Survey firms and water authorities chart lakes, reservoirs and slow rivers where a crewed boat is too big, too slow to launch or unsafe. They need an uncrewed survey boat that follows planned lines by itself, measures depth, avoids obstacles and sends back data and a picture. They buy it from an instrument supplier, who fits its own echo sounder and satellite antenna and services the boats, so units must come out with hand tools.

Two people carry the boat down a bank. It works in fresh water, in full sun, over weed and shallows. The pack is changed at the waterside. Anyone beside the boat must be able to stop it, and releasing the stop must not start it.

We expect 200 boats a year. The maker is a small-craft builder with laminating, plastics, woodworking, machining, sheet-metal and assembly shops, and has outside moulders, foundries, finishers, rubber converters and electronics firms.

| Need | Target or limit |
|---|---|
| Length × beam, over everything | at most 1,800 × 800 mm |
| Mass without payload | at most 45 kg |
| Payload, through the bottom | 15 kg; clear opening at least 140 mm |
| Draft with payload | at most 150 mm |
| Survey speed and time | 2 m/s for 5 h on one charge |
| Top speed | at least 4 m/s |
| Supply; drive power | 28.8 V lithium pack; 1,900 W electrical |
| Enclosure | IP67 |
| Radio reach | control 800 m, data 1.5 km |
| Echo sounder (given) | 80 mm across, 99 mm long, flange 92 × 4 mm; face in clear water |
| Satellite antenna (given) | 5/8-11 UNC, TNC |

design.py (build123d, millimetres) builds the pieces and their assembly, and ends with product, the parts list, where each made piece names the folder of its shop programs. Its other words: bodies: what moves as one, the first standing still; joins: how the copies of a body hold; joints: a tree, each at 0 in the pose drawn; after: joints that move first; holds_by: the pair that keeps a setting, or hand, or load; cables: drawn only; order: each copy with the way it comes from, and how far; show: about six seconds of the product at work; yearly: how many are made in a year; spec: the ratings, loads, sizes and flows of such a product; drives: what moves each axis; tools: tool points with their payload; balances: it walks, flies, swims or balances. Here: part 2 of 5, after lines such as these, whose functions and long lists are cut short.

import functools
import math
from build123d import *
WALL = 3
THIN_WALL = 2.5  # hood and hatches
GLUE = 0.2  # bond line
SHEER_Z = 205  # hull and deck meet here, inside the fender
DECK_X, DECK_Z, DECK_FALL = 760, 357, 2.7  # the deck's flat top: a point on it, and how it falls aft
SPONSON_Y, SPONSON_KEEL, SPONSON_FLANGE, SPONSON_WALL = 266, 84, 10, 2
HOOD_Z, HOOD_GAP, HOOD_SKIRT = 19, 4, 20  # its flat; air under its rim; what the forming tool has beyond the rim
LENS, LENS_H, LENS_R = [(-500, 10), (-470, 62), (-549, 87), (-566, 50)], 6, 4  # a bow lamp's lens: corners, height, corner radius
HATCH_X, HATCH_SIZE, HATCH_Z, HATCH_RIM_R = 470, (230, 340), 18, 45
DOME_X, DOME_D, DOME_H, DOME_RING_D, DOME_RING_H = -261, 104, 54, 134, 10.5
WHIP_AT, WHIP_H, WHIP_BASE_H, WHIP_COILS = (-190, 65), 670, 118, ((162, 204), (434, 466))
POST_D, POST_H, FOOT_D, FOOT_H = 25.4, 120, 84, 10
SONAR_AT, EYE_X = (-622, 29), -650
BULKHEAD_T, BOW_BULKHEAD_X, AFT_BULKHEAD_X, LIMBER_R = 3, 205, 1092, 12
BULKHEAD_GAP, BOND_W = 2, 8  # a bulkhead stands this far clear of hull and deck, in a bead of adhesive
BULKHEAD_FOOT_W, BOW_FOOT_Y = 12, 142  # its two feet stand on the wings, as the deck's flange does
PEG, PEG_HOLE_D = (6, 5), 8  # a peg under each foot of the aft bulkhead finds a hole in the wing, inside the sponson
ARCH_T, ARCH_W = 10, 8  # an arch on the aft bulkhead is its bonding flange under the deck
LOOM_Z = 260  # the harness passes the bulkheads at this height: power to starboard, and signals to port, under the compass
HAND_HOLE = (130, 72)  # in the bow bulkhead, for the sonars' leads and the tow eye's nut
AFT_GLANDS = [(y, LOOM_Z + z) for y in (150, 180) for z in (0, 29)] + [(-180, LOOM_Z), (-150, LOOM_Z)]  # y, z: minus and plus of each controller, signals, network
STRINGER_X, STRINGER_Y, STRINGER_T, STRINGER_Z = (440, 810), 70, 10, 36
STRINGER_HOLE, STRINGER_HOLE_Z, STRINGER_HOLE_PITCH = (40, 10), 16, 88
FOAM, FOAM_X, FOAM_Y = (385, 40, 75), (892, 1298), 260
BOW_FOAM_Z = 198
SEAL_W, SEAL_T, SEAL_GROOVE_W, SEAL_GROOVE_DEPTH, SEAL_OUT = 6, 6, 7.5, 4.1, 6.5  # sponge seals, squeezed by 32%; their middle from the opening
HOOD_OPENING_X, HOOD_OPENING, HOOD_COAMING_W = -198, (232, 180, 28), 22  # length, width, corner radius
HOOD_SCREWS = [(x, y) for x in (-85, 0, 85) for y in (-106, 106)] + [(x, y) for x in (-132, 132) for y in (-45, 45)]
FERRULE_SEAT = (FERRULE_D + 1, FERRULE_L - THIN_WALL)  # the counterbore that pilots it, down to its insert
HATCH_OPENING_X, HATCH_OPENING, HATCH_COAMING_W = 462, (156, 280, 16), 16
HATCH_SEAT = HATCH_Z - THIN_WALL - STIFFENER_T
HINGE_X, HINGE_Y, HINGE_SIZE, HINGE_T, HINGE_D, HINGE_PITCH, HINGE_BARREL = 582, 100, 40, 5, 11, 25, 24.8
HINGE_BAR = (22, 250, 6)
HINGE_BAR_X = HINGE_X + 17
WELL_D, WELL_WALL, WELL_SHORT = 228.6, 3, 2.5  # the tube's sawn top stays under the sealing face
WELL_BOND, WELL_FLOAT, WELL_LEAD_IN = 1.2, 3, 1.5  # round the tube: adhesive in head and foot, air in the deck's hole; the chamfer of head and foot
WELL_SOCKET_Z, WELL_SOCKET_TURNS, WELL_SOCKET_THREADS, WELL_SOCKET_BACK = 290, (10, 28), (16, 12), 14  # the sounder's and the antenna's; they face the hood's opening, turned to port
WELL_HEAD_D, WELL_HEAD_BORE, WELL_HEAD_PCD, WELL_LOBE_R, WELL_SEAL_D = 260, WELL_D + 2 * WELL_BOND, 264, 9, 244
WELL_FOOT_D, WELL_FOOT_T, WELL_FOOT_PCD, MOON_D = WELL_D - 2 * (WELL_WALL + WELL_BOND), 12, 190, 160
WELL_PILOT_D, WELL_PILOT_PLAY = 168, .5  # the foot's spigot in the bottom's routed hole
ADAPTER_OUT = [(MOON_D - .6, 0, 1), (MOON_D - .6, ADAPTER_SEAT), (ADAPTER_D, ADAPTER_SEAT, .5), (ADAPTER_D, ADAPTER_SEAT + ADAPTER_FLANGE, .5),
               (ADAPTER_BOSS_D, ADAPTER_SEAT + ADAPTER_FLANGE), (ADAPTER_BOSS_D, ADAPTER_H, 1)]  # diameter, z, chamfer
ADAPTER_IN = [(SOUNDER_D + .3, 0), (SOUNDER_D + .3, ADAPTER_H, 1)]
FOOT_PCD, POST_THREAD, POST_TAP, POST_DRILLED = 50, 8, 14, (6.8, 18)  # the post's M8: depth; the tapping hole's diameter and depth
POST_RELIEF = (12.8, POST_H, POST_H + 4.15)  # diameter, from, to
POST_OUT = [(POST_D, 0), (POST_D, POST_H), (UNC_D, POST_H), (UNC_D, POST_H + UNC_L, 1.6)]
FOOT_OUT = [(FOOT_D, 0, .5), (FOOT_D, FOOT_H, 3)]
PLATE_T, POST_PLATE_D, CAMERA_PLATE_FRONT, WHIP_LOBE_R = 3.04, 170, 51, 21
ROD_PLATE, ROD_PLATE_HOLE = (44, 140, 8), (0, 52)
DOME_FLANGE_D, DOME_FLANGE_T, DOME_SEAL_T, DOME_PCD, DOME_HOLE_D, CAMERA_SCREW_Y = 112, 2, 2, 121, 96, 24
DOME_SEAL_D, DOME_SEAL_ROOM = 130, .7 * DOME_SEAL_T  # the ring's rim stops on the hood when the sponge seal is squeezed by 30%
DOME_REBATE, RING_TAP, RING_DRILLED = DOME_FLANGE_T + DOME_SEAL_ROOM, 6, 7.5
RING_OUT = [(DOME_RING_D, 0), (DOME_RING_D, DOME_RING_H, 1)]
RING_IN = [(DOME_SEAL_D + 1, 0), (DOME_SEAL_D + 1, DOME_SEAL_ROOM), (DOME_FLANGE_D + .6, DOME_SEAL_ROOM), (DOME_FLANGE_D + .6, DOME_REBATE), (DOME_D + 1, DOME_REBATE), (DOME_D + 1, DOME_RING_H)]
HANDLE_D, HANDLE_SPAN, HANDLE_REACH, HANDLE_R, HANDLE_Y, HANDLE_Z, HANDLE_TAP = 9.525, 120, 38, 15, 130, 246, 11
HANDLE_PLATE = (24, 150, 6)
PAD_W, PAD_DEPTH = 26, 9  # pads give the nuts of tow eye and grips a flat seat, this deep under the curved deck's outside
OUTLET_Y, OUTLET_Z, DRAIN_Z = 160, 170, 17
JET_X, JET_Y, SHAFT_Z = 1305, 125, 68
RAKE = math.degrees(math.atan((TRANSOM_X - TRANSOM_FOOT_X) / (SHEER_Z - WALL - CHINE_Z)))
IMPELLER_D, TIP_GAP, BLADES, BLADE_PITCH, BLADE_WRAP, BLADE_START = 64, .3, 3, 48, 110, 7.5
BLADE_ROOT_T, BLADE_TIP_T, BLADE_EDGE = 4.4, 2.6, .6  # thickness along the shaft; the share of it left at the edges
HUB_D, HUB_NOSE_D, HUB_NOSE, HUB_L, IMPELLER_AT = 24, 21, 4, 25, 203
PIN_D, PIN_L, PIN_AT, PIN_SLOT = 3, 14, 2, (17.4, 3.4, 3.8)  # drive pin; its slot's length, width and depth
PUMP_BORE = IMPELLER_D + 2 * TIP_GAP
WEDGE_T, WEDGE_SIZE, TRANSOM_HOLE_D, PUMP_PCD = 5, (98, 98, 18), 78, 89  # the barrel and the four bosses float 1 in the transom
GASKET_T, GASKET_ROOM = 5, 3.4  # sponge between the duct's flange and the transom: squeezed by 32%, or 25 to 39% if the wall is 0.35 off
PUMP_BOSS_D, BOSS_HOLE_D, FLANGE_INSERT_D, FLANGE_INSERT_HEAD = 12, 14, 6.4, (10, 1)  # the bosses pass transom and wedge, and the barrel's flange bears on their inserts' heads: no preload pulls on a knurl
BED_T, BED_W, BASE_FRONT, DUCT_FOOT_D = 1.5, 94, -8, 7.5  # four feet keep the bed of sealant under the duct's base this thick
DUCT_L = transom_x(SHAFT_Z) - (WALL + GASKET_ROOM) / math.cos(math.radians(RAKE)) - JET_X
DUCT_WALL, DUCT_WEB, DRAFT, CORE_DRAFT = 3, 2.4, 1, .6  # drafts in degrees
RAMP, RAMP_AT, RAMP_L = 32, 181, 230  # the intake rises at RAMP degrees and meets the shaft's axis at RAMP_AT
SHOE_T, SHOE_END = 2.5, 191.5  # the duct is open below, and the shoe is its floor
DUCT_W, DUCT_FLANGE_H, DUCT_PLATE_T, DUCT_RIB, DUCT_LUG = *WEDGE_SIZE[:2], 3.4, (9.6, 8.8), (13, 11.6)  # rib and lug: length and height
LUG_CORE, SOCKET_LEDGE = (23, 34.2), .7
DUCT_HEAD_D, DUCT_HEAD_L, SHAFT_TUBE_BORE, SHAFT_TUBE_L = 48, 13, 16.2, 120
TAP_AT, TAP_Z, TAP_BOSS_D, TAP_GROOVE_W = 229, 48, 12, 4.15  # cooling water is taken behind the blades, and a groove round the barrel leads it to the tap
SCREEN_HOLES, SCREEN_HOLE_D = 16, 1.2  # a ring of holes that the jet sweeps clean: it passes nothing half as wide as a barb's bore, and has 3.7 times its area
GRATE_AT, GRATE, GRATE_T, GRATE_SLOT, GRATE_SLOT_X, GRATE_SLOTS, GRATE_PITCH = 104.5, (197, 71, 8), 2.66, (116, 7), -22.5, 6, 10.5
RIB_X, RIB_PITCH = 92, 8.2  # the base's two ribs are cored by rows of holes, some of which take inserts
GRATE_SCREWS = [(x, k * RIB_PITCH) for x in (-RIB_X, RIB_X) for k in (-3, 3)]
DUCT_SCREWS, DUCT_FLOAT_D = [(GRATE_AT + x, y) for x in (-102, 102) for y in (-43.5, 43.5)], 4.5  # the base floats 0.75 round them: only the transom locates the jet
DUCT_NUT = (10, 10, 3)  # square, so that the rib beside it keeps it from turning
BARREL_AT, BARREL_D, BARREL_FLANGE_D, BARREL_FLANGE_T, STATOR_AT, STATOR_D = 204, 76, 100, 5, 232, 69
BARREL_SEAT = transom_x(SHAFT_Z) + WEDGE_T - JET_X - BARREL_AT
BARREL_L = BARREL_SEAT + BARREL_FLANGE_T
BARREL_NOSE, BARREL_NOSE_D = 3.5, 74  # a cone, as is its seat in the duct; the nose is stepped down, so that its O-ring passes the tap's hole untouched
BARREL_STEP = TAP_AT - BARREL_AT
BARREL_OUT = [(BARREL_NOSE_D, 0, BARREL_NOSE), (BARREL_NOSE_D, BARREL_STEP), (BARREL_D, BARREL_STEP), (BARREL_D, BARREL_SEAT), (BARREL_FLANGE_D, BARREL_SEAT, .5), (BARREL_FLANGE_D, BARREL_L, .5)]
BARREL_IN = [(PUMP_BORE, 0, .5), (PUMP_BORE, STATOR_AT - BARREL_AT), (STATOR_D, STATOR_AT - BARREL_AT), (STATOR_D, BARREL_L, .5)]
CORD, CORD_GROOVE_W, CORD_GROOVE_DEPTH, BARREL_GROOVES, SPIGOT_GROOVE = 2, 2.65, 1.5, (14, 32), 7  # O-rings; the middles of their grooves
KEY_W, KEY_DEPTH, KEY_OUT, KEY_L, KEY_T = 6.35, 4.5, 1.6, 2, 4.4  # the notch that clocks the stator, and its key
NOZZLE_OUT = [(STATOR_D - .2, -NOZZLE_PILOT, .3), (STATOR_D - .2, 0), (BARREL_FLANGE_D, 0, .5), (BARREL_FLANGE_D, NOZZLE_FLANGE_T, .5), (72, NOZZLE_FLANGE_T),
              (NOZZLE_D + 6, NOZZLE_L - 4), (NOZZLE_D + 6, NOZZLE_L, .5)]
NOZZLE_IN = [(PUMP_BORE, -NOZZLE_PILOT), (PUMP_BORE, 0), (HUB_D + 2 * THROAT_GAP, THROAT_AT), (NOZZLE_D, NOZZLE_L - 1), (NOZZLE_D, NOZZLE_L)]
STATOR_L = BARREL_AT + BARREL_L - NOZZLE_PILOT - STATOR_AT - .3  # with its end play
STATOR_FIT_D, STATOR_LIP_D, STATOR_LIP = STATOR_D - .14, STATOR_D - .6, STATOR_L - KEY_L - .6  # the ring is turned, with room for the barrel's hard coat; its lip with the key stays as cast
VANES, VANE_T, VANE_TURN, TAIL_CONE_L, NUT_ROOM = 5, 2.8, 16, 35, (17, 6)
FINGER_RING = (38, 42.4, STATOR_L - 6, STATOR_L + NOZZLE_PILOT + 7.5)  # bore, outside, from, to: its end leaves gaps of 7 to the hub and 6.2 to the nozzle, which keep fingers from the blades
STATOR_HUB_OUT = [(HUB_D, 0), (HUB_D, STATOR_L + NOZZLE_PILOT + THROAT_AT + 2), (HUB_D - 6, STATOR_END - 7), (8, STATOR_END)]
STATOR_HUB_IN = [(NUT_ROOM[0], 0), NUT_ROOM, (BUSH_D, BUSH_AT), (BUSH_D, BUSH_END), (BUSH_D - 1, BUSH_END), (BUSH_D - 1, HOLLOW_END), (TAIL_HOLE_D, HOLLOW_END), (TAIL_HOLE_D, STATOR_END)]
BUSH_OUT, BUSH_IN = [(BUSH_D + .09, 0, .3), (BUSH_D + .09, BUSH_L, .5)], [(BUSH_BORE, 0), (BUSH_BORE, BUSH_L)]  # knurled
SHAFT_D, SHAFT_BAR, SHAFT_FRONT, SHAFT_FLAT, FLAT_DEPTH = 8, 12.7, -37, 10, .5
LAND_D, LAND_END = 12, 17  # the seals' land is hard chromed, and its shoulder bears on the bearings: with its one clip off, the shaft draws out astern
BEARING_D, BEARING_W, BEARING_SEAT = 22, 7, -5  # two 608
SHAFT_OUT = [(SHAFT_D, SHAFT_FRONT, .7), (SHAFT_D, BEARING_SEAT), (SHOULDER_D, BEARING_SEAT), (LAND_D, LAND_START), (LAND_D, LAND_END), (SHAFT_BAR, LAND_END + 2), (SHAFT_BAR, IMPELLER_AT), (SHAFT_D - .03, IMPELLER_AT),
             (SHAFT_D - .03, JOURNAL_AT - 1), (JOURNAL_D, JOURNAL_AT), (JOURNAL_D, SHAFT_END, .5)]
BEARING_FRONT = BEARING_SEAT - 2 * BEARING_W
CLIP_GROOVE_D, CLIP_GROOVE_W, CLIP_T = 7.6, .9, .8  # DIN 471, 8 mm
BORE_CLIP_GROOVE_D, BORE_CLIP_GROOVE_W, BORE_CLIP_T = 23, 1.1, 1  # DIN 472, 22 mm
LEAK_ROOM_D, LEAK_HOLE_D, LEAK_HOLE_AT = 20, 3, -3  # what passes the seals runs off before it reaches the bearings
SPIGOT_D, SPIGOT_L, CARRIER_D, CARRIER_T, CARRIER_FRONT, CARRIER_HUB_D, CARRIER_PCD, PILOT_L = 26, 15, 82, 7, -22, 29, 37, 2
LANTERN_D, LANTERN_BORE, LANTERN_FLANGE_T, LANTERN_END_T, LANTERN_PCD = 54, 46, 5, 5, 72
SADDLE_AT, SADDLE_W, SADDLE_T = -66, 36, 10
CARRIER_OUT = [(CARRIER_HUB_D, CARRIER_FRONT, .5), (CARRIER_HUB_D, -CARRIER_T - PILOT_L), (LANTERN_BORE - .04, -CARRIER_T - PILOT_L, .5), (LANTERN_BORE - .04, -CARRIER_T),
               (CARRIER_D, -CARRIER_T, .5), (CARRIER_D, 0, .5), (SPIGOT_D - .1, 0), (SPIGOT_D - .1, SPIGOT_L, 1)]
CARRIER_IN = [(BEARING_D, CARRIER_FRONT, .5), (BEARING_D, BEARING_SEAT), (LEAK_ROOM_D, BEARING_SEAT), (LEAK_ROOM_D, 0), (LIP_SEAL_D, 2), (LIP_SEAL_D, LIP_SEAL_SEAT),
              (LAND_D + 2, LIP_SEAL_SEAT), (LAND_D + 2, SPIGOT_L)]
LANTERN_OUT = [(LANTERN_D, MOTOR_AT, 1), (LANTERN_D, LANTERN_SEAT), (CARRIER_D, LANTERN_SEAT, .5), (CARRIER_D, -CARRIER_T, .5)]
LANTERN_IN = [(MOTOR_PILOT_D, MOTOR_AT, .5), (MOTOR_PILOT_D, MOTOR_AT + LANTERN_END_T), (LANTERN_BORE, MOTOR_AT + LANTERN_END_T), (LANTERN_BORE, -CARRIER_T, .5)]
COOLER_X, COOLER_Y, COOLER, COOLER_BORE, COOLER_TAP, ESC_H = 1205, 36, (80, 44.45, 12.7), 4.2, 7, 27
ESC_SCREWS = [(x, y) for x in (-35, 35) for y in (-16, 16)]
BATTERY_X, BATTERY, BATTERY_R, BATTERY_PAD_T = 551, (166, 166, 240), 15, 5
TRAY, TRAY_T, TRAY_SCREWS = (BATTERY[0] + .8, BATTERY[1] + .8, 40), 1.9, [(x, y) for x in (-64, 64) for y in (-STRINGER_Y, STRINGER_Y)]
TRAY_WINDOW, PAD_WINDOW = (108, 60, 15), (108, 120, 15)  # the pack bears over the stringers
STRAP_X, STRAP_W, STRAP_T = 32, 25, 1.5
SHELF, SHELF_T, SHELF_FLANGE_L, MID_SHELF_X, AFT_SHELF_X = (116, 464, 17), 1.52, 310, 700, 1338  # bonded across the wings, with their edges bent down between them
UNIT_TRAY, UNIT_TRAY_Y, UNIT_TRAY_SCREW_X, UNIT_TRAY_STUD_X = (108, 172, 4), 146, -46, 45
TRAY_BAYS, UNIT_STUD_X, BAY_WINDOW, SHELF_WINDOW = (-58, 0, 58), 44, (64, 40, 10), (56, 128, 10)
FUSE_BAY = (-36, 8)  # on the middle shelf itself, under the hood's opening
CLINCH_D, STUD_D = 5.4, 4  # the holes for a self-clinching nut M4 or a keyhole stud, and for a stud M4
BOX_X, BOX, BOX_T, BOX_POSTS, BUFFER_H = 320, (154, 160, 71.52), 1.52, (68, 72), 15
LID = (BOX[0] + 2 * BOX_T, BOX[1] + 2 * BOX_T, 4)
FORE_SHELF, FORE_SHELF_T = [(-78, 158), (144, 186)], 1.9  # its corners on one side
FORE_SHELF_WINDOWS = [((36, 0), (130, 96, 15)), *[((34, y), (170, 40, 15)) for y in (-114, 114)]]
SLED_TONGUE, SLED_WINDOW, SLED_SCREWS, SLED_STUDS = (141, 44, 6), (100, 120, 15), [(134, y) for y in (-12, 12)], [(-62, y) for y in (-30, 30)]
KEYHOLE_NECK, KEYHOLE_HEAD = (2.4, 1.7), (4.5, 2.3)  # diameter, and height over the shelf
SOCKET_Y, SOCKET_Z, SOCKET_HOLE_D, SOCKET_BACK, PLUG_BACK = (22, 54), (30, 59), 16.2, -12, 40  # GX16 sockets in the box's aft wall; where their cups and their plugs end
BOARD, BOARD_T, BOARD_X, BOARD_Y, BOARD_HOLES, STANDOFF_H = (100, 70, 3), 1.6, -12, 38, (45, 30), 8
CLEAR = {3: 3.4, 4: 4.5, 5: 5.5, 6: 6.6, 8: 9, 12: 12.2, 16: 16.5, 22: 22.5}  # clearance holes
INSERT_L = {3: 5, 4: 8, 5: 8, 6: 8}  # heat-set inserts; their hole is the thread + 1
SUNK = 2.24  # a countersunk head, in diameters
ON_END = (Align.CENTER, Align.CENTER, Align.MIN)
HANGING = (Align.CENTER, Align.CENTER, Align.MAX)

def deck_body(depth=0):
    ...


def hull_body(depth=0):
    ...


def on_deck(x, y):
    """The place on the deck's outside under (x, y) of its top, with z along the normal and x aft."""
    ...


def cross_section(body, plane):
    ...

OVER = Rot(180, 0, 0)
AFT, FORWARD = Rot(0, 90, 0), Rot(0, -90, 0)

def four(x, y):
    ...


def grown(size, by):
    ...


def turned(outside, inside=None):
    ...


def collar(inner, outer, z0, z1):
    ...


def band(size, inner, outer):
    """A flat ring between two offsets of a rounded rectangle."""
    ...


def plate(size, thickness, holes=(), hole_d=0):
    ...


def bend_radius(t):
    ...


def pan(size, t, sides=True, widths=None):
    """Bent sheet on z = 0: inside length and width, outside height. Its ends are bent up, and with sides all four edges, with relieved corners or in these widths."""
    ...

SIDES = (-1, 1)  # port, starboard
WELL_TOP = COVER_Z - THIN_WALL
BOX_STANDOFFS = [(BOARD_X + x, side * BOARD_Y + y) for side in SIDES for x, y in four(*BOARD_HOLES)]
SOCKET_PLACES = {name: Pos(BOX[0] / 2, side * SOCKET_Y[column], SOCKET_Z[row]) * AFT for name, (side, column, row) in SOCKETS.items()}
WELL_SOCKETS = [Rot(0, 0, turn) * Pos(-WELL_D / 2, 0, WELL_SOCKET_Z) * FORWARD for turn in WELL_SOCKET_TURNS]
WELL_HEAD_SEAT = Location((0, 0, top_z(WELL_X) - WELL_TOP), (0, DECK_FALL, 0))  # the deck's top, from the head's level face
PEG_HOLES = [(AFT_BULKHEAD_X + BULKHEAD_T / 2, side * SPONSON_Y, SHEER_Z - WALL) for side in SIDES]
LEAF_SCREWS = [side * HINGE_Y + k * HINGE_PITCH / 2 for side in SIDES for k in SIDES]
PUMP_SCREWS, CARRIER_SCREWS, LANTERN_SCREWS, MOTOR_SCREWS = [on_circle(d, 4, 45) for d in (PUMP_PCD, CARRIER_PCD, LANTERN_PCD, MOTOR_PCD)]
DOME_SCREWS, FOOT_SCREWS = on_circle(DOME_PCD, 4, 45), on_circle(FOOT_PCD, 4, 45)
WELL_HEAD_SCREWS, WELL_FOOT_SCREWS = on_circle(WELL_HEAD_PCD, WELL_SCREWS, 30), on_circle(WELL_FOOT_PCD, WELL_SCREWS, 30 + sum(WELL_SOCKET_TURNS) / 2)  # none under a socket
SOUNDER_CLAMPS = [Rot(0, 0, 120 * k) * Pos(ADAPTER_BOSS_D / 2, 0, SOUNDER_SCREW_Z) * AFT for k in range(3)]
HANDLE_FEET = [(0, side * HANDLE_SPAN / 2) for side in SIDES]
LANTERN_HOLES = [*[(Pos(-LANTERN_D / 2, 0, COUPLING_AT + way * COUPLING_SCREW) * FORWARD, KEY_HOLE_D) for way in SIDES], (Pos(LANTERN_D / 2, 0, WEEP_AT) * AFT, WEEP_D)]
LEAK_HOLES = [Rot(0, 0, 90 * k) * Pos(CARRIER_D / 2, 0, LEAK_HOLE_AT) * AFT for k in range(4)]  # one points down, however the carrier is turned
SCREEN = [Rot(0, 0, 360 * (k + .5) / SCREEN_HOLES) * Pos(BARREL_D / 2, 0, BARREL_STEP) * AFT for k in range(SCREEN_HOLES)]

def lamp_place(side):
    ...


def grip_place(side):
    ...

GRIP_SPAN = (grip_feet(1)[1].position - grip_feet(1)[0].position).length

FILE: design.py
@functools.cache
def make_starboard_lens():
    face = Plane(lamp_place(1))
    with BuildPart() as lens:
        with BuildSketch(Plane.XY.offset(LENS_H)) as outline:
            Polygon(*[tuple(face.to_local_coords(on_deck(*p).position))[:2] for p in LENS[::-1]], align=None)
            fillet(outline.vertices(), LENS_R)
        extrude(amount=30, dir=(0, 0, -1))
        add(face.location.inverse() * deck_body(-GLUE), mode=Mode.SUBTRACT)
        Cylinder(8, 8, mode=Mode.SUBTRACT)  # room for the lamp
    return lens.part


def make_port_lens():
    with BuildPart() as lens:
        add(mirror(make_starboard_lens(), Plane.XZ, mode=Mode.PRIVATE))
    return lens.part


# ---------------------------------------------------------------- structure
BOW_STATION = (BOW_BULKHEAD_X, BOW_BULKHEAD_X, BOW_FOOT_Y)  # where a bulkhead is cut to the hull and to the deck, each at its narrower face; its feet
AFT_STATION = (AFT_BULKHEAD_X, AFT_BULKHEAD_X + BULKHEAD_T + ARCH_T, SPONSON_Y)


@functools.cache
def bulkhead_outline(station):
    """In the flat: its x is the boat's y, its y the boat's z."""
    hull, deck = [cross_section(body(WALL + BULKHEAD_GAP), Plane.YZ.offset(x)) for body, x in zip((hull_body, deck_body), station)]
    with BuildSketch() as flat:
        add(hull)
        add(deck, mode=Mode.INTERSECT)
    return flat.sketch


def bulkhead_feet(station):
    with BuildSketch() as feet:
        with Locations(*[(side * station[2], SHEER_Z + BULKHEAD_GAP) for side in SIDES]):
            Rectangle(BULKHEAD_FOOT_W, 2 * BULKHEAD_GAP)
    return feet.sketch


def limber_holes(station):
    """High above the water: all bays breathe through the one vent."""
    half = bulkhead_outline(station).bounding_box().max.X
    with BuildSketch() as holes:
        with Locations(*[(side * half, SHEER_Z) for side in SIDES]):
            Circle(LIMBER_R)
    return holes.sketch


def bulkhead(station, glands=(), hand_hole=None, pegs=()):
    with BuildPart() as wall:
        with BuildSketch():
            add(bulkhead_outline(station))
            add(bulkhead_feet(station))
            add(limber_holes(station), mode=Mode.SUBTRACT)
            if pegs:
                with Locations(*[(y, SHEER_Z) for _, y, _ in pegs]):
                    RectangleRounded(PEG[0], 2 * PEG[1], 2)
            if glands:
                with Locations(*glands):
                    Circle(CLEAR[16] / 2, mode=Mode.SUBTRACT)
            if hand_hole:
                with Locations((0, LOOM_Z)):
                    SlotOverall(*hand_hole, mode=Mode.SUBTRACT)
        extrude(amount=BULKHEAD_T, dir=(0, 0, 1))
    return wall.part


def make_bow_bulkhead():
    return bulkhead(BOW_STATION, hand_hole=HAND_HOLE)


def make_aft_bulkhead():
    return bulkhead(AFT_STATION, [*AFT_GLANDS, (0, DRAIN_Z)], pegs=PEG_HOLES)  # a plug low down lets the fore bay drain aft


def make_bulkhead_arch():
    outline = split(bulkhead_outline(AFT_STATION), Plane.ZX.offset(SHEER_Z + LIMBER_R))
    box = outline.bounding_box()
    narrower, lower = 1 - 2 * ARCH_W / box.size.X, 1 - ARCH_W / (box.size.Y + 2 * ARCH_W)
    inside = Pos(0, box.max.Y * (1 - lower) - ARCH_W) * scale(outline, (narrower, lower, 1), about=(0, 0, 0))
    with BuildPart() as arch:
        with BuildSketch():
            add(outline)
            add(inside, mode=Mode.SUBTRACT)
        extrude(amount=ARCH_T, dir=(0, 0, 1))
    return arch.part


def bulkhead_bond(station, under_deck, width=BOND_W):
    """The adhesive between a bulkhead's edge and the hull or the deck, from one limber hole to the other."""
    plane, outline = Plane.YZ.offset(station[0]), bulkhead_outline(station)
    span = outline.bounding_box().size.X
    with BuildPart() as bond:
        with BuildSketch(plane):
            with Locations((0, SHEER_Z + LIMBER_R)):
                Rectangle(2 * span if under_deck else span - 2 * LIMBER_R, DECK_Z, align=(Align.CENTER, Align.MIN if under_deck else Align.MAX))
            add(outline, mode=Mode.SUBTRACT)
        extrude(amount=width, dir=plane.z_dir)
        extrude(plane * bulkhead_feet(station), amount=BULKHEAD_T, mode=Mode.SUBTRACT)
        add((deck_body if under_deck else hull_body)(WALL), mode=Mode.INTERSECT)
    return bond.part


def make_bow_hull_bond():
    return bulkhead_bond(BOW_STATION, False)


def make_bow_deck_bond():
    return bulkhead_bond(BOW_STATION, True)


def make_aft_hull_bond():
    return bulkhead_bond(AFT_STATION, False)


def make_aft_deck_bond():
    return bulkhead_bond(AFT_STATION, True, BULKHEAD_T + ARCH_T)


def stringer_outline():
    """Its x is the boat's x, its y the boat's z."""
    hull = cross_section(hull_body(WALL + GLUE), Plane.XZ.offset(STRINGER_Y + STRINGER_T / 2))
    with BuildSketch() as flat:
        with Locations((STRINGER_X[0], 0)):
            Rectangle(STRINGER_X[1] - STRINGER_X[0], STRINGER_Z, align=Align.MIN)
        add(hull, mode=Mode.INTERSECT)
        with Locations(*[(BATTERY_X + side * STRAP_X, STRINGER_Z) for side in SIDES]):
            RectangleRounded(STRAP_W + 8, 10, 3, mode=Mode.SUBTRACT)  # the battery straps pass here
        with Locations((sum(STRINGER_X) / 2, STRINGER_HOLE_Z)), GridLocations(STRINGER_HOLE_PITCH, 0, 4, 1):
            SlotOverall(*STRINGER_HOLE, mode=Mode.SUBTRACT)
    return flat.sketch


STRINGER_INSERTS = [Pos(BATTERY_X + x, STRINGER_Z, STRINGER_T / 2) * Rot(-90, 0, 0) for x, _ in TRAY_SCREWS[::2]]


def make_stringer():
    with BuildPart() as stringer:
        extrude(stringer_outline(), amount=STRINGER_T, dir=(0, 0, 1))
        with Locations(*STRINGER_INSERTS):
            Hole(2.5, INSERT_L[4] + 3)
    return stringer.part


def make_side_float():
    with BuildPart() as block:
        Box(*FOAM, align=ON_END)
    return block.part


def make_bow_float():
    with BuildPart() as block:
        Box(BOW_BULKHEAD_X, 600, BOW_FOAM_Z, align=(Align.MIN, Align.CENTER, Align.MIN))
        add(hull_body(WALL + GLUE), mode=Mode.INTERSECT)
    return block.part


def coaming(opening, width, height, inserts=()):
    with BuildPart() as frame:
        extrude(band(opening, 0, width), amount=height)
        extrude(Pos(0, 0, height) * band(opening, SEAL_OUT - SEAL_GROOVE_W / 2, SEAL_OUT + SEAL_GROOVE_W / 2), amount=-SEAL_GROOVE_DEPTH, mode=Mode.SUBTRACT)
        if inserts:
            with Locations(*[(*p, height) for p in inserts]):
                CounterBoreHole(2.5, FERRULE_SEAT[0] / 2, FERRULE_SEAT[1], FERRULE_SEAT[1] + INSERT_L[4] + 1)
    return frame.part


def make_hood_coaming():
    return coaming(HOOD_OPENING, HOOD_COAMING_W, HOOD_Z - THIN_WALL, HOOD_SCREWS)


def make_hatch_coaming():
    return coaming(HATCH_OPENING, HATCH_COAMING_W, HATCH_SEAT)


def sponge_seal(opening):
    with BuildPart() as seal:
        extrude(band(opening, SEAL_OUT - SEAL_W / 2, SEAL_OUT + SEAL_W / 2), amount=SEAL_T)
    return seal.part


def make_hood_seal():
    return sponge_seal(HOOD_OPENING)


def make_hatch_seal():
    return sponge_seal(HATCH_OPENING)


def make_well_seal():
    return collar(WELL_SEAL_D - SEAL_W, WELL_SEAL_D + SEAL_W, 0, SEAL_T)


BAR_INSERTS = [(HINGE_X + HINGE_PITCH / 2 - HINGE_BAR_X, y) for y in LEAF_SCREWS]


def make_hinge_bar():
    with BuildPart() as bar:
        add(plate(HINGE_BAR, HATCH_Z))
        with Locations(*[(*p, HATCH_Z) for p in BAR_INSERTS]):
            Hole(2.5, INSERT_L[4] + 3)
    return bar.part


def make_well_tube():
    with BuildPart() as tube:
        add(collar(WELL_D - 2 * WELL_WALL, WELL_D, WALL, WELL_TOP - WELL_SHORT))
        for place, d in zip(WELL_SOCKETS, WELL_SOCKET_THREADS):
            with Locations(place):
                Hole(CLEAR[d] / 2, 8)
    return tube.part


def well_head_outline():
    with BuildSketch() as flat:
        Circle(WELL_HEAD_D / 2)
        with Locations(*WELL_HEAD_SCREWS):
            Circle(WELL_LOBE_R)
        fillet([v for v in flat.vertices() if abs(v.Y) > 1 and math.hypot(v.X, v.Y) < WELL_HEAD_D / 2 + .1], 16)
    return flat.sketch


def make_well_head():
    """Level on top, at z = 0, and slanted below to lie on the deck. It goes over the tube last, wherever that stands in the deck's hole."""
    with BuildPart() as head:
        extrude(well_head_outline(), amount=2 * WELL_HEAD_SEAT.position.Z)
        split(bisect_by=Plane(WELL_HEAD_SEAT))
        Hole(WELL_HEAD_BORE / 2)
        with Locations(WELL_HEAD_SEAT):  # lead-in
            Cone(WELL_HEAD_BORE / 2 + WELL_LEAD_IN, WELL_HEAD_BORE / 2 - WELL_LEAD_IN, 2 * WELL_LEAD_IN, align=ON_END, mode=Mode.SUBTRACT)
        add(collar(WELL_SEAL_D - SEAL_GROOVE_W, WELL_SEAL_D + SEAL_GROOVE_W, -SEAL_GROOVE_DEPTH, 0), mode=Mode.SUBTRACT)
        with Locations(*WELL_HEAD_SCREWS):
            Hole(3.5, INSERT_L[6] + 1.5)
    return head.part


def make_well_foot():
    with BuildPart() as foot:
        add(turned([(WELL_PILOT_D, -WALL, WELL_PILOT_PLAY), (WELL_PILOT_D, 0), (WELL_FOOT_D, 0), (WELL_FOOT_D, WELL_FOOT_T, WELL_LEAD_IN)], [(MOON_D, -WALL), (MOON_D, WELL_FOOT_T)]))
        with Locations(*WELL_FOOT_SCREWS):
            Hole(3.5)
    return foot.part


def make_well_foot_bond():
    return collar(WELL_FOOT_D, WELL_D - 2 * WELL_WALL, 0, WELL_FOOT_T - WELL_LEAD_IN)


def make_well_head_bond():
    with BuildPart() as bond:
        add(collar(WELL_D, WELL_HEAD_BORE, 2 * WELL_HEAD_SEAT.position.Z, -WELL_SHORT))
        split(bisect_by=Plane(WELL_HEAD_SEAT))
    return bond.part


def make_sounder_adapter():
    with BuildPart() as adapter:
        add(turned(ADAPTER_OUT, ADAPTER_IN))
        with Locations(*WELL_FOOT_SCREWS):
            Hole(CLEAR[6] / 2)
        with Locations(*SOUNDER_CLAMPS):
            Hole(3, 14)  # M6
    return adapter.part


# ---------------------------------------------------------------- the water jet
def drafted(diameter, length):
    return diameter + 2 * length * math.tan(math.radians(CORE_DRAFT))


def ramp_body(diameter):
    """The duct's course at that diameter: level in the pump, bent down, then straight out through the bottom."""
    r = diameter / 2 + 1
    start = RAMP_AT + r * math.tan(math.radians(RAMP / 2))
    pivot = Pos(start, 0, -r)
    with BuildPart() as course:
        with BuildSketch(Plane.YZ.offset(start)):
            Circle(diameter / 2)
        revolve(axis=Axis(pivot.position, (0, -1, 0)), revolution_arc=RAMP)
        add(Pos(start, 0) * AFT * turned([(diameter, 0), (drafted(diameter, 30), 30)]))
        add(pivot * Rot(0, -RAMP, 0) * Pos(0, 0, r) * AFT * turned([(diameter, -RAMP_L), (diameter, 0)]))
    return course.part


def flange_x(z):
    """The duct's flange is raked like the transom."""
    return DUCT_L + z * math.tan(math.radians(RAKE))


DUCT_FLOOR, DUCT_BORE, DUCT_SOCKET = WALL + BED_T - SHAFT_Z, PUMP_BORE - .4, BARREL_D + .2
NOSE_SOCKET, SOCKET_STEP = BARREL_NOSE_D + .2, (TAP_AT - 7.5, TAP_AT - 3.5)  # a cone between these two leads the nose's O-ring in
DUCT_SEAT = BARREL_AT + BARREL_NOSE - 2.5  # the barrel's nose stays 1.9 off: its flange is the stop
BOSS_END = BARREL_AT + BARREL_SEAT - FLANGE_INSERT_HEAD[1]
DUCT_FLANGE, DUCT_KNEE = Pos(DUCT_L, 0) * Rot(0, 90 + RAKE, 0), (flange_x(-DUCT_FLANGE_H / 2), -DUCT_FLANGE_H / 2)
DUCT_HEEL = [(DUCT_KNEE[0] + DUCT_FLOOR - DUCT_KNEE[1], DUCT_FLOOR), DUCT_KNEE]  # it clears the hull's corner
DUCT_INSERTS = [Pos(GRATE_AT + x, y, DUCT_FLOOR) * OVER for x, y in GRATE_SCREWS]
DUCT_NUT_Z = DUCT_FLOOR + DUCT_PLATE_T - (DUCT_SCREWS[1][1] - DUCT_NUT[1] / 2) * math.tan(math.radians(DRAFT))


def under_ramp(by=0):
    """What lies under the axis of the duct's course, grown by that much; in the middle plane."""
    foot = RAMP_AT + DUCT_FLOOR / math.tan(math.radians(RAMP)) - by * math.tan(math.radians(RAMP / 2))
    top = [(foot - 10 / math.tan(math.radians(RAMP)), DUCT_FLOOR + by - 10), (foot - DUCT_FLOOR / math.tan(math.radians(RAMP)), by), (SHOE_END + by, by)]
    return Polygon(*top, (SHOE_END + by, top[0][1]), align=None, mode=Mode.PRIVATE)


def shoe_room(gap=0):
    with BuildPart() as room:
        with BuildSketch(Plane.XY.offset(DUCT_FLOOR)):
            Rectangle(SHOE_END - gap, drafted(DUCT_BORE + 2 * (SHOE_T + GLUE), -DUCT_FLOOR), align=(Align.MIN, Align.CENTER))
        extrude(amount=5 - DUCT_FLOOR, taper=CORE_DRAFT)
        with BuildSketch(Plane.XZ):
            add(under_ramp())
        extrude(amount=DUCT_W, both=True, mode=Mode.INTERSECT)
    return room.part


def pump_bosses():
    """Along the shaft. Their inner sides are cut back to pass the barrel's O-rings."""
    root = DUCT_L - DUCT_WALL
    with BuildPart() as bosses:
        with Locations(*PUMP_SCREWS):
            add(turned([(PUMP_BOSS_D, root), (PUMP_BOSS_D - .5, BOSS_END)]))
        add(turned([(DUCT_SOCKET + 2.3, root), (DUCT_SOCKET + 2.7, BOSS_END)]), mode=Mode.SUBTRACT)
        split(bisect_by=Plane(AFT.inverse() * DUCT_FLANGE).offset(-.5))
    return bosses.part


def duct_body():
    """The duct's outside. Its mould parts on the middle plane."""
    t, (heel, knee), tube, top = DUCT_PLATE_T, DUCT_HEEL, SHAFT_TUBE_BORE + 2 * DUCT_WALL, DUCT_FLANGE_H / 2
    nose, socket, neck = [d + 2 * DUCT_WALL for d in (NOSE_SOCKET, DUCT_SOCKET, SPIGOT_D)]
    with BuildPart() as body:
        with BuildSketch(Plane.XZ):  # base, heel and flange
            Polygon((BASE_FRONT, DUCT_FLOOR - 2), (DUCT_L + 6, DUCT_FLOOR - 2), (DUCT_L + 6, top), (flange_x(top) - t, top),
                    (flange_x(knee[1] + .4 * t) - t, knee[1] + .4 * t), (heel[0] - .4 * t, DUCT_FLOOR + t), (BASE_FRONT, DUCT_FLOOR + t), align=None)
        extrude(amount=DUCT_W / 2, both=True, taper=DRAFT)
        with BuildSketch(Plane.XZ):  # ribs for the grate's screws
            with Locations(*[(GRATE_AT + side * RIB_X, DUCT_FLOOR + DUCT_RIB[1]) for side in SIDES]):
                Rectangle(DUCT_RIB[0], DUCT_RIB[1] + 2, align=(Align.CENTER, Align.MAX))
        extrude(amount=5.5 * RIB_PITCH, both=True, taper=DRAFT)
        with BuildSketch(Plane.XZ):  # lugs for the pump's screws
            with Locations(*[(DUCT_L, side * PUMP_SCREWS[0][1]) for side in SIDES]):
                Rectangle(2 * DUCT_LUG[0], DUCT_LUG[1])
        extrude(amount=PUMP_SCREWS[0][0] + DUCT_LUG[1] / 2, both=True, taper=DRAFT)
        with BuildSketch(Plane.XZ):  # walls round the shoe
            add(under_ramp(DUCT_WALL))
        extrude(amount=DUCT_BORE / 2 + SHOE_T + DUCT_WALL + .5, both=True, taper=DRAFT)
        with BuildSketch(Plane.XZ):  # the web
            Polygon((4, DUCT_FLOOR), (DUCT_L, DUCT_FLOOR), (DUCT_L, 0), (4, 0), align=None)
        extrude(amount=DUCT_WEB / 2, both=True)
        add(ramp_body(DUCT_BORE + 2 * DUCT_WALL))
        add(AFT * turned([(DUCT_HEAD_D, 0), (DUCT_HEAD_D, DUCT_HEAD_L), (neck, DUCT_HEAD_L + 1), (neck, SPIGOT_L + 3), (tube, SPIGOT_L + 5), (drafted(tube, -SHAFT_TUBE_L), SPIGOT_L + SHAFT_TUBE_L)]))
        add(AFT * turned([(DUCT_BORE, DUCT_SEAT - .5 - (nose - DUCT_BORE) / 2), (nose, DUCT_SEAT - .5), *zip((nose, socket), SOCKET_STEP), (socket, DUCT_L + 4)]))
        with Locations((TAP_AT, 0, 0)):
            Cylinder(TAP_BOSS_D / 2, TAP_Z, align=ON_END)
        with BuildSketch(Plane.XZ):
            Polygon((BASE_FRONT - 1, DUCT_FLOOR), heel, knee, (flange_x(top + 1), top + 1), (BASE_FRONT - 1, top + 1), align=None)
        extrude(amount=DUCT_W, both=True, mode=Mode.INTERSECT)
        add(AFT * pump_bosses())
        with Locations(*[(*p, DUCT_FLOOR) for p in DUCT_SCREWS]):
            Cylinder(DUCT_FOOT_D / 2, BED_T, align=HANGING)
    return body.part

def socket_core(stock=(0, 0)):
    """The barrel's stepped socket, and the holes for its inserts. stock: what is left to bore after moulding, at the deep end and at the mouth of each step."""
    cone, end, floor = NOSE_SOCKET - 2 * SOCKET_LEDGE, DUCT_L + 6, DUCT_L - DUCT_LUG[0] + DUCT_WALL
    with BuildPart() as core:
        add(AFT * turned([(DUCT_BORE - 1, DUCT_SEAT - (cone - DUCT_BORE + 1) / 2), (cone, DUCT_SEAT), (NOSE_SOCKET - stock[0], DUCT_SEAT), (NOSE_SOCKET - stock[1], SOCKET_STEP[0]),
                          (DUCT_SOCKET - stock[0], SOCKET_STEP[1]), (DUCT_SOCKET - stock[1], end)]))
        add(DUCT_FLANGE * turned([(DUCT_SOCKET - 4, -3), (DUCT_SOCKET + 2, 0), (DUCT_SOCKET - 2, 3)]))  # lead-in for the O-rings
        for p in PUMP_SCREWS:
            add(AFT * Pos(*p) * turned([(CLEAR[5], floor), (FLANGE_INSERT_D, BOSS_END - INSERT_L[5] - .2), (FLANGE_INSERT_D, BOSS_END + 2)]))
        add([Pos(0, *p) * AFT * turned([(3, floor), (drafted(3, end - floor), end)]) for p in four(*LUG_CORE)])
    return core.part


def head_core():
    """The carrier's seat, the shaft's way, and the holes and pockets round them."""
    with BuildPart() as core:
        add(turned([(SPIGOT_D + 2, 0), (drafted(SPIGOT_D, SPIGOT_L), 1), (SPIGOT_D, SPIGOT_L + 1), (SHAFT_TUBE_BORE, SPIGOT_L + 1), (drafted(SHAFT_TUBE_BORE, -SHAFT_TUBE_L), SPIGOT_L + SHAFT_TUBE_L)]))
        with Locations(*CARRIER_SCREWS):
            Cylinder(2.5, INSERT_L[4] + 2, align=ON_END)
        with BuildSketch():
            with PolarLocations((SPIGOT_D + DUCT_HEAD_D) / 4, 4):
                SlotOverall(16, 5.5, rotation=90)
        extrude(amount=DUCT_HEAD_L - 2.5, taper=DRAFT)
    return AFT * core.part


def base_core():
    with BuildPart() as core:
        with Locations(*[(GRATE_AT + x, y, DUCT_FLOOR) for k in range(-5, 6) for x, y in ((-RIB_X, k * RIB_PITCH), (RIB_X, k * RIB_PITCH))]):
            Cylinder(2, INSERT_L[3] + 1.2, align=ON_END)
        with Locations(*[(*p, DUCT_FLOOR - BED_T) for p in DUCT_SCREWS]):
            Cylinder(DUCT_FLOAT_D / 2, BED_T + DUCT_PLATE_T, align=ON_END)
    return core.part


def tap_core():
    return Pos(TAP_AT, 0, TAP_Z) * turned([(4, -14), (4, -INSERT_L[5] - .5), (6, -INSERT_L[5] - .5), (6, 0)])


def make_intake_duct():
    with BuildPart() as duct:
        add(duct_body())
        for core in (shoe_room(), ramp_body(DUCT_BORE), socket_core(), head_core(), base_core(), tap_core()):
            add(core, mode=Mode.SUBTRACT)
    return duct.part


def make_intake_shoe():
    with BuildPart() as shoe:
        add(ramp_body(DUCT_BORE + 2 * SHOE_T))
        add(shoe_room(GLUE), mode=Mode.INTERSECT)
        add(ramp_body(DUCT_BORE), mode=Mode.SUBTRACT)
    return shoe.part


def grate_outline():
    with BuildSketch() as flat:
        RectangleRounded(*GRATE)
        with Locations((GRATE_SLOT_X, 0)), GridLocations(0, GRATE_PITCH, 1, GRATE_SLOTS):
            SlotOverall(*GRATE_SLOT, mode=Mode.SUBTRACT)
    return flat.sketch


def make_grate():
    with BuildPart() as grate:
        extrude(grate_outline(), amount=GRATE_T)
        with Locations(*[(*p, GRATE_T) for p in GRATE_SCREWS]):
            CounterSinkHole(CLEAR[3] / 2, SUNK * 3 / 2, counter_sink_angle=90)
    return grate.part


def make_duct_bed():
    """Sealant between the duct's base and the bottom."""
    with BuildPart() as bed:
        with BuildSketch():
            with Locations((BASE_FRONT + 1, 0)):
                RectangleRounded(DUCT_HEEL[0][0] - BASE_FRONT - 2, BED_W, 2, align=(Align.MIN, Align.CENTER))
            with Locations((GRATE_AT, 0)):
                RectangleRounded(*grown(GRATE, .5), mode=Mode.SUBTRACT)
            with Locations(*DUCT_SCREWS):
                Circle(DUCT_FOOT_D / 2, mode=Mode.SUBTRACT)
        extrude(amount=BED_T)
    return bed.part


def boss_slots():
    with BuildSketch() as slots:
        for angle in (45, 135):
            SlotCenterToCenter(PUMP_PCD, PUMP_BOSS_D + 1, rotation=angle)
    return slots.sketch


def make_transom_gasket():
    with BuildPart() as gasket:
        with BuildSketch():
            RectangleRounded(*WEDGE_SIZE)
            Circle(TRANSOM_HOLE_D / 2 + .5, mode=Mode.SUBTRACT)
            add(boss_slots(), mode=Mode.SUBTRACT)
        extrude(amount=GASKET_T)
    return gasket.part


def make_transom_wedge():
    """Squares the raked transom for the barrel's flange. It is a spacer, and seals nothing."""
    with BuildPart() as wedge:
        add(plate(WEDGE_SIZE, 2 * WEDGE_T))
        split(bisect_by=Plane(Location((0, 0, WEDGE_T), (0, RAKE, 0))), keep=Keep.BOTTOM)
        Hole(BARREL_D / 2 + .5)
        extrude(boss_slots(), amount=2 * WEDGE_T, mode=Mode.SUBTRACT)
    return wedge.part


def cord_groove(diameter, middle, width=CORD_GROOVE_W):
    return collar(diameter - 2 * CORD_GROOVE_DEPTH, diameter + 1, middle - width / 2, middle + width / 2)


def make_bearing_carrier():
    with BuildPart() as carrier:
        add(turned(CARRIER_OUT, CARRIER_IN))
        add(cord_groove(SPIGOT_D - .1, SPIGOT_GROOVE), mode=Mode.SUBTRACT)
        add(turned([(BORE_CLIP_GROOVE_D, BEARING_FRONT - BORE_CLIP_GROOVE_W), (BORE_CLIP_GROOVE_D, BEARING_FRONT)]), mode=Mode.SUBTRACT)
        with Locations(*CARRIER_SCREWS):
            Hole(CLEAR[4] / 2)
        with Locations(*LANTERN_SCREWS):
            Hole(2)  # M4
        with Locations(*LEAK_HOLES):
            Hole(LEAK_HOLE_D / 2, CARRIER_D / 2 - LAND_D / 2)
    return carrier.part


def make_motor_lantern():
    with BuildPart() as lantern:
        add(turned(LANTERN_OUT, LANTERN_IN))
        with Locations(*LANTERN_SCREWS, *MOTOR_SCREWS):
            Hole(CLEAR[4] / 2)
        for place, d in LANTERN_HOLES:
            with Locations(place):
                Hole(d / 2, 8)
    return lantern.part


def make_motor_saddle():
    """Props the lantern's front end on the bottom. The shaft's axis is its origin."""
    with BuildPart() as saddle:
        with BuildSketch():
            Rectangle(SADDLE_W, SHAFT_Z - WALL, align=(Align.CENTER, Align.MAX))
            Circle(LANTERN_D / 2, mode=Mode.SUBTRACT)
        extrude(amount=SADDLE_T)
    return saddle.part


CLIP_GROOVES = (BEARING_FRONT - CLIP_GROOVE_W, BEARING_SEAT - CLIP_GROOVE_W)  # where each begins: the clip's, and the grinding relief at the shoulder


def make_pump_shaft():
    with BuildPart() as shaft:
        add(turned(SHAFT_OUT))  # M8 from NUT_AT to the journal
        add([collar(CLIP_GROOVE_D, SHAFT_BAR, z, z + CLIP_GROOVE_W) for z in CLIP_GROOVES], mode=Mode.SUBTRACT)
        with Locations((FLAT_DEPTH - SHAFT_D / 2, 0, SHAFT_FRONT)):
            Box(SHAFT_D, SHAFT_D, SHAFT_FLAT, align=(Align.MAX, Align.CENTER, Align.MIN), mode=Mode.SUBTRACT)
        with Locations(Pos(0, 0, IMPELLER_AT + PIN_AT) * AFT):
            Hole(PIN_D / 2, SHAFT_D)
    return shaft.part


def blade_station(angle, corners):
    """A section of a blade in a plane through the shaft: corners are (radius, height over the blade's helix)."""
    a, z = math.radians(angle), BLADE_START + BLADE_PITCH * angle / 360
    return Wire.make_polygon([(r * math.cos(a), r * math.sin(a), z + h) for r, h in corners])


def impeller_blades(diameter):
    stations = []
    for k in range(9):
        share = BLADE_EDGE + (1 - BLADE_EDGE) * math.sin(math.pi * k / 8)
        root, tip = share * BLADE_ROOT_T / 2, share * BLADE_TIP_T / 2
        stations.append(blade_station(BLADE_WRAP * k / 8, [(HUB_D / 2 - 1, -root), (IMPELLER_D / 2 + 1, -tip), (IMPELLER_D / 2 + 1, tip), (HUB_D / 2 - 1, root)]))
    with BuildPart() as blades:
        with PolarLocations(0, BLADES, 5):
            add(Solid.make_loft(stations))
        Cylinder(diameter / 2, 3 * HUB_L, mode=Mode.INTERSECT)
    return blades.part


def make_impeller():
    with BuildPart() as impeller:
        add(turned([(HUB_NOSE_D, 0), (HUB_D, HUB_NOSE), (HUB_D, HUB_L)]))
        add(impeller_blades(IMPELLER_D))
        Hole(SHAFT_D / 2)
        with BuildSketch():
            SlotOverall(*PIN_SLOT[:2])
        extrude(amount=PIN_SLOT[2], mode=Mode.SUBTRACT)
    return impeller.part


def make_pump_barrel():
    with BuildPart() as barrel:
        add(turned(BARREL_OUT, BARREL_IN))
        add([cord_groove(d, z) for d, z in zip((BARREL_NOSE_D, BARREL_D), BARREL_GROOVES)], mode=Mode.SUBTRACT)
        add(cord_groove(BARREL_D, BARREL_STEP, TAP_GROOVE_W), mode=Mode.SUBTRACT)
        with Locations(*PUMP_SCREWS):
            Hole(CLEAR[5] / 2)
        with Locations((-STATOR_D / 2, 0, BARREL_L)):
            Hole(KEY_W / 2, KEY_DEPTH)
        with Locations(*SCREEN):
            Hole(SCREEN_HOLE_D / 2, 8)
    return barrel.part


VANE_PLANES = [Plane.XY.offset(STATOR_L * k / 4).rotated((0, 0, VANE_TURN * (1 - k / 4) ** 2)) for k in range(5)]  # a vane meets the swirl at a slant and leaves it straight


def stator_body(hub, ring_d):
    with BuildPart() as vane:
        for plane in VANE_PLANES:
            with BuildSketch(plane):
                with Locations((HUB_D / 2 - 1, 0)):
                    Rectangle((PUMP_BORE - HUB_D) / 2 + 2, VANE_T, align=(Align.MIN, Align.CENTER))
        loft()
    with BuildPart() as body:
        add(turned([(ring_d, 0), (ring_d, STATOR_LIP), (STATOR_LIP_D, STATOR_LIP), (STATOR_LIP_D, STATOR_L)], [(PUMP_BORE, 0), (PUMP_BORE, STATOR_L)]))
        add(hub)
        with PolarLocations(0, VANES):
            add(vane.part)
        add(collar(*FINGER_RING))
        with Locations((-STATOR_D / 2 - KEY_OUT, 0, STATOR_LIP)):  # the key
            Box(KEY_OUT + 1, KEY_T, STATOR_L - STATOR_LIP, align=(Align.MIN, Align.CENTER, Align.MIN))
    return body.part


def make_stator():
    with BuildPart() as stator:
        add(stator_body(turned(STATOR_HUB_OUT, STATOR_HUB_IN), STATOR_FIT_D))
        add(collar(STATOR_FIT_D, BARREL_D, 0, STATOR_L - KEY_L), mode=Mode.SUBTRACT)
    return stator.part


def make_tail_bush():
    return turned(BUSH_OUT, BUSH_IN)


def make_nozzle():
    with BuildPart() as nozzle:
        add(turned(NOZZLE_OUT, NOZZLE_IN))
        with Locations(*PUMP_SCREWS):
            Hole(CLEAR[5] / 2)
    return nozzle.part


COOLER_PORTS = [Pos(side * COOLER[0] / 2, 0, COOLER[2] / 2) * Rot(0, 90 * side, 0) for side in SIDES]


def make_cooling_plate():
    with BuildPart() as cooler:
        Box(*COOLER, align=ON_END)
        with Locations(*COOLER_PORTS):
            Hole(COOLER_BORE / 2, COOLER[0])
            Hole(2.5, COOLER_TAP)  # M5
        with Locations(*ESC_SCREWS):
            Hole(1.5)  # M3
    return cooler.part


# ---------------------------------------------------------------- trays, plates and boards
def strap_notches():
    with BuildSketch() as notches:
        with Locations(*four(STRAP_X, TRAY[1] / 2 - 4 + TRAY[2])):
            RectangleRounded(STRAP_W + .8, 2 * TRAY[2], 1)
    return notches.sketch


def make_battery_tray():
    with BuildPart() as tray:
        add(pan(TRAY, TRAY_T))
        extrude(strap_notches(), amount=TRAY[2], mode=Mode.SUBTRACT)
        add(plate(TRAY_WINDOW, TRAY_T), mode=Mode.SUBTRACT)
        with Locations(*TRAY_SCREWS):
            Hole(CLEAR[4] / 2)
    return tray.part


def make_battery_pad():
    with BuildPart() as pad:
        add(plate((BATTERY[0] - 6, BATTERY[1] - 6, 8), BATTERY_PAD_T, TRAY_SCREWS, 10))
        add(plate(PAD_WINDOW, BATTERY_PAD_T), mode=Mode.SUBTRACT)
    return pad.part


def tray_corners(x, *middles):
    """Where trays with these middles are held, at their front or their aft edge."""
    return [(x, y + side * UNIT_TRAY_Y / 2) for y in middles for side in SIDES]


BAY_STUDS, FUSE_STUDS = [(side * UNIT_STUD_X, y) for y in TRAY_BAYS for side in SIDES], [(FUSE_BAY[0], FUSE_BAY[1] + side * UNIT_STUD_X) for side in SIDES]
SHELF_NUTS, SHELF_KEYS = tray_corners(UNIT_TRAY_SCREW_X, 0), [tray_corners(UNIT_TRAY_STUD_X, -UNIT_TRAY_Y, UNIT_TRAY_Y), tray_corners(UNIT_TRAY_STUD_X, 0)]


def shelf_flat():
    """What stays flat of a shelf."""
    with BuildSketch() as flat:
        RectangleRounded(SHELF[0] - 2 * bend_radius(SHELF_T) - 2, SHELF[1], 4)
    return flat.sketch


def shelf_openings():
    with BuildSketch() as openings:
        with GridLocations(0, UNIT_TRAY_Y, 1, 3):
            RectangleRounded(*SHELF_WINDOW)
        for spots, d in ((SHELF_NUTS + SHELF_KEYS[0], CLINCH_D), (FUSE_STUDS, STUD_D)):
            with Locations(*spots):
                Circle(d / 2)
    return openings.sketch


def make_shelf():
    with BuildPart() as shelf:
        add(Pos(0, 0, SHELF_T) * OVER * pan(SHELF, SHELF_T, sides=False, widths=[SHELF_FLANGE_L]))
        extrude(shelf_flat(), amount=SHELF_T)
        extrude(shelf_openings(), amount=SHELF_T, mode=Mode.SUBTRACT)
    return shelf.part


def keyhole_slot(depth):
    """Runs in along x from an edge at the origin, to a stud at that depth."""
    with BuildSketch() as slot:
        SlotCenterToCenter(2 * (depth + 1), KEYHOLE_NECK[0] + .4)
        Polygon((-1, -6), (min(9, depth - 3), 0), (-1, 6), align=None)  # lead-in
    return slot.sketch


def make_unit_tray():
    slot = keyhole_slot(UNIT_TRAY[0] / 2 - UNIT_TRAY_STUD_X)
    with BuildPart() as tray:
        with BuildSketch():
            RectangleRounded(*UNIT_TRAY)
            with Locations(*[(0, y) for y in TRAY_BAYS]):
                RectangleRounded(*BAY_WINDOW, mode=Mode.SUBTRACT)
            with Locations(*[Pos(*p) * Rot(0, 0, 180) for p in tray_corners(UNIT_TRAY[0] / 2, 0)]):
                add(slot, mode=Mode.SUBTRACT)
            for spots, d in ((SHELF_NUTS, CLEAR[4]), (BAY_STUDS, STUD_D)):
                with Locations(*spots):
                    Circle(d / 2, mode=Mode.SUBTRACT)
        extrude(amount=SHELF_T)
    return tray.part


def make_fore_shelf():
    with BuildPart() as shelf:
        with BuildSketch() as flat:
            Polygon(*[(x, -y) for x, y in FORE_SHELF], *FORE_SHELF[::-1], align=None)
            fillet(flat.vertices(), 10)
            for middle, size in FORE_SHELF_WINDOWS:
                with Locations(middle):
                    RectangleRounded(*size, mode=Mode.SUBTRACT)
            with Locations(*SLED_SCREWS, *SLED_STUDS):
                Circle(CLINCH_D / 2, mode=Mode.SUBTRACT)
        extrude(amount=FORE_SHELF_T)
    return shelf.part


def make_box_sled():
    """Two slots in its nose slide under the shelf's keyhole studs, and its tongue is screwed down."""
    nose = -LID[0] / 2
    slot = keyhole_slot(SLED_STUDS[0][0] - nose)
    with BuildPart() as sled:
        with BuildSketch():
            RectangleRounded(*LID)
            RectangleRounded(*SLED_TONGUE, align=(Align.MIN, Align.CENTER))
            RectangleRounded(*SLED_WINDOW, mode=Mode.SUBTRACT)
            with Locations(*[(nose, y) for _, y in SLED_STUDS]):
                add(slot, mode=Mode.SUBTRACT)
            for spots, d in ((SLED_SCREWS, CLEAR[4]), (four(*BOX_POSTS), STUD_D)):
                with Locations(*spots):
                    Circle(d / 2, mode=Mode.SUBTRACT)
        extrude(amount=BOX_T)
    return sled.part


def make_electronics_box():
    with BuildPart() as box:
        add(pan(BOX, BOX_T))
        with Locations(*four(*BOX_POSTS)):
            Hole(CLEAR[4] / 2)
        with Locations(*BOX_STANDOFFS):
            Hole(2.1)
        with Locations(*SOCKET_PLACES.values()):
            Hole(SOCKET_HOLE_D / 2, 3)
    return box.part


def make_box_lid():
    return plate(LID, BOX_T, four(*BOX_POSTS), CLEAR[4])


def make_power_board():
    return plate(BOARD, BOARD_T, four(*BOARD_HOLES), 3.2)


def make_autopilot_board():
    return plate(BOARD, BOARD_T, four(*BOARD_HOLES), 3.2)


def make_camera_plate():
    """Carries the camera, backs the hood under the dome's seal as far as the coaming, and backs the whip with an arm."""
    whip = Vector(WHIP_AT) - Vector(DOME_X, 0)
    with BuildPart() as bracket:
        with BuildSketch():
            Circle(DOME_SEAL_D / 2)
            with Locations((-CAMERA_PLATE_FRONT, 0)):
                Rectangle(DOME_SEAL_D, DOME_SEAL_D, align=(Align.MAX, Align.CENTER), mode=Mode.SUBTRACT)
            SlotCenterPoint(whip / 2, whip, 2 * WHIP_LOBE_R)
            Circle(CLEAR[16] / 2, mode=Mode.SUBTRACT)  # the camera's socket
            with Locations(whip):
                Circle(CLEAR[16] / 2, mode=Mode.SUBTRACT)
            with Locations(*DOME_SCREWS, *[(0, side * CAMERA_SCREW_Y) for side in SIDES]):
                Circle(CLEAR[3] / 2, mode=Mode.SUBTRACT)
        extrude(amount=PLATE_T)
    return bracket.part


def make_rod_plate():
    return plate(ROD_PLATE, PLATE_T, [ROD_PLATE_HOLE], CLEAR[16])


def make_post_plate():
    with BuildPart() as backing:
        Cylinder(POST_PLATE_D / 2, PLATE_T, align=ON_END)
        with Locations(*FOOT_SCREWS):
            Hole(CLEAR[5] / 2)
    return backing.part


def deck_pad(place, length, holes, hole_d):
    """A pad whose top follows the deck's inside under a place."""
    with BuildPart() as pad:
        add(Pos(0, 0, -PAD_DEPTH) * plate((length, PAD_W, 8), 2 * PAD_DEPTH, holes, hole_d))
        add(place.inverse() * deck_body(WALL + GLUE), mode=Mode.INTERSECT)
    return pad.part


def make_eye_pad():
    return deck_pad(on_deck(EYE_X, 0), PAD_W, [(0, 0)], CLEAR[6])


@functools.cache
def make_starboard_pad():
    return deck_pad(grip_place(1), GRIP_SPAN + PAD_W, [(side * GRIP_SPAN / 2, 0) for side in SIDES], CLEAR[5])


def make_port_pad():
    with BuildPart() as pad:
        add(mirror(make_starboard_pad(), Plane.XZ, mode=Mode.PRIVATE))
    return pad.part


def make_handle_plate():
    return plate(HANDLE_PLATE, PLATE_T, HANDLE_FEET, CLEAR[5])


def make_stern_handle():
    with BuildPart() as handle:
        with BuildLine(Plane.YZ) as path:
            FilletPolyline(*[(side * HANDLE_SPAN / 2, z) for side, z in ((-1, 0), (-1, HANDLE_REACH), (1, HANDLE_REACH), (1, 0))], radius=HANDLE_R)
        with BuildSketch():
            with Locations(HANDLE_FEET[0]):
                Circle(HANDLE_D / 2)
        sweep(path=path.line)
        with Locations(*HANDLE_FEET):
            Hole(2.5, HANDLE_TAP)  # M5
            Hole(2.1, HANDLE_TAP + 2.5)
    return handle.part


# ---------------------------------------------------------------- post and dome
def make_post():
    with BuildPart() as post:
        add(turned(POST_OUT))
        add(collar(POST_RELIEF[0], POST_D, *POST_RELIEF[1:]), mode=Mode.SUBTRACT)
        Hole(POST_THREAD / 2, POST_TAP)  # M8
        Hole(POST_DRILLED[0] / 2, POST_DRILLED[1])
    return post.part


def make_post_foot():
    with BuildPart() as foot:
        add(turned(FOOT_OUT))
        with Locations(OVER):
            CounterSinkHole(CLEAR[POST_THREAD] / 2, SUNK * POST_THREAD / 2, counter_sink_angle=90)
        with Locations(*FOOT_SCREWS):
            Hole(CLEAR[5] / 2)
    return foot.part


def make_dome_ring():
    with BuildPart() as clamp:
        add(turned(RING_OUT, RING_IN))
        with Locations(*[Pos(*p, DOME_SEAL_ROOM) * OVER for p in DOME_SCREWS]):  # blind, so that no water gets in along a screw
            add(turned([(2.5, -RING_DRILLED), (2.5, -RING_TAP), (3, -RING_TAP), (3, 0)]), mode=Mode.SUBTRACT)  # M3
    return clamp.part


def make_dome_seal():
    with BuildPart() as seal:
        add(collar(DOME_HOLE_D + 4, DOME_SEAL_D, 0, DOME_SEAL_T))
        with Locations(*DOME_SCREWS):
            Hole(CLEAR[3] / 2)
    return seal.part
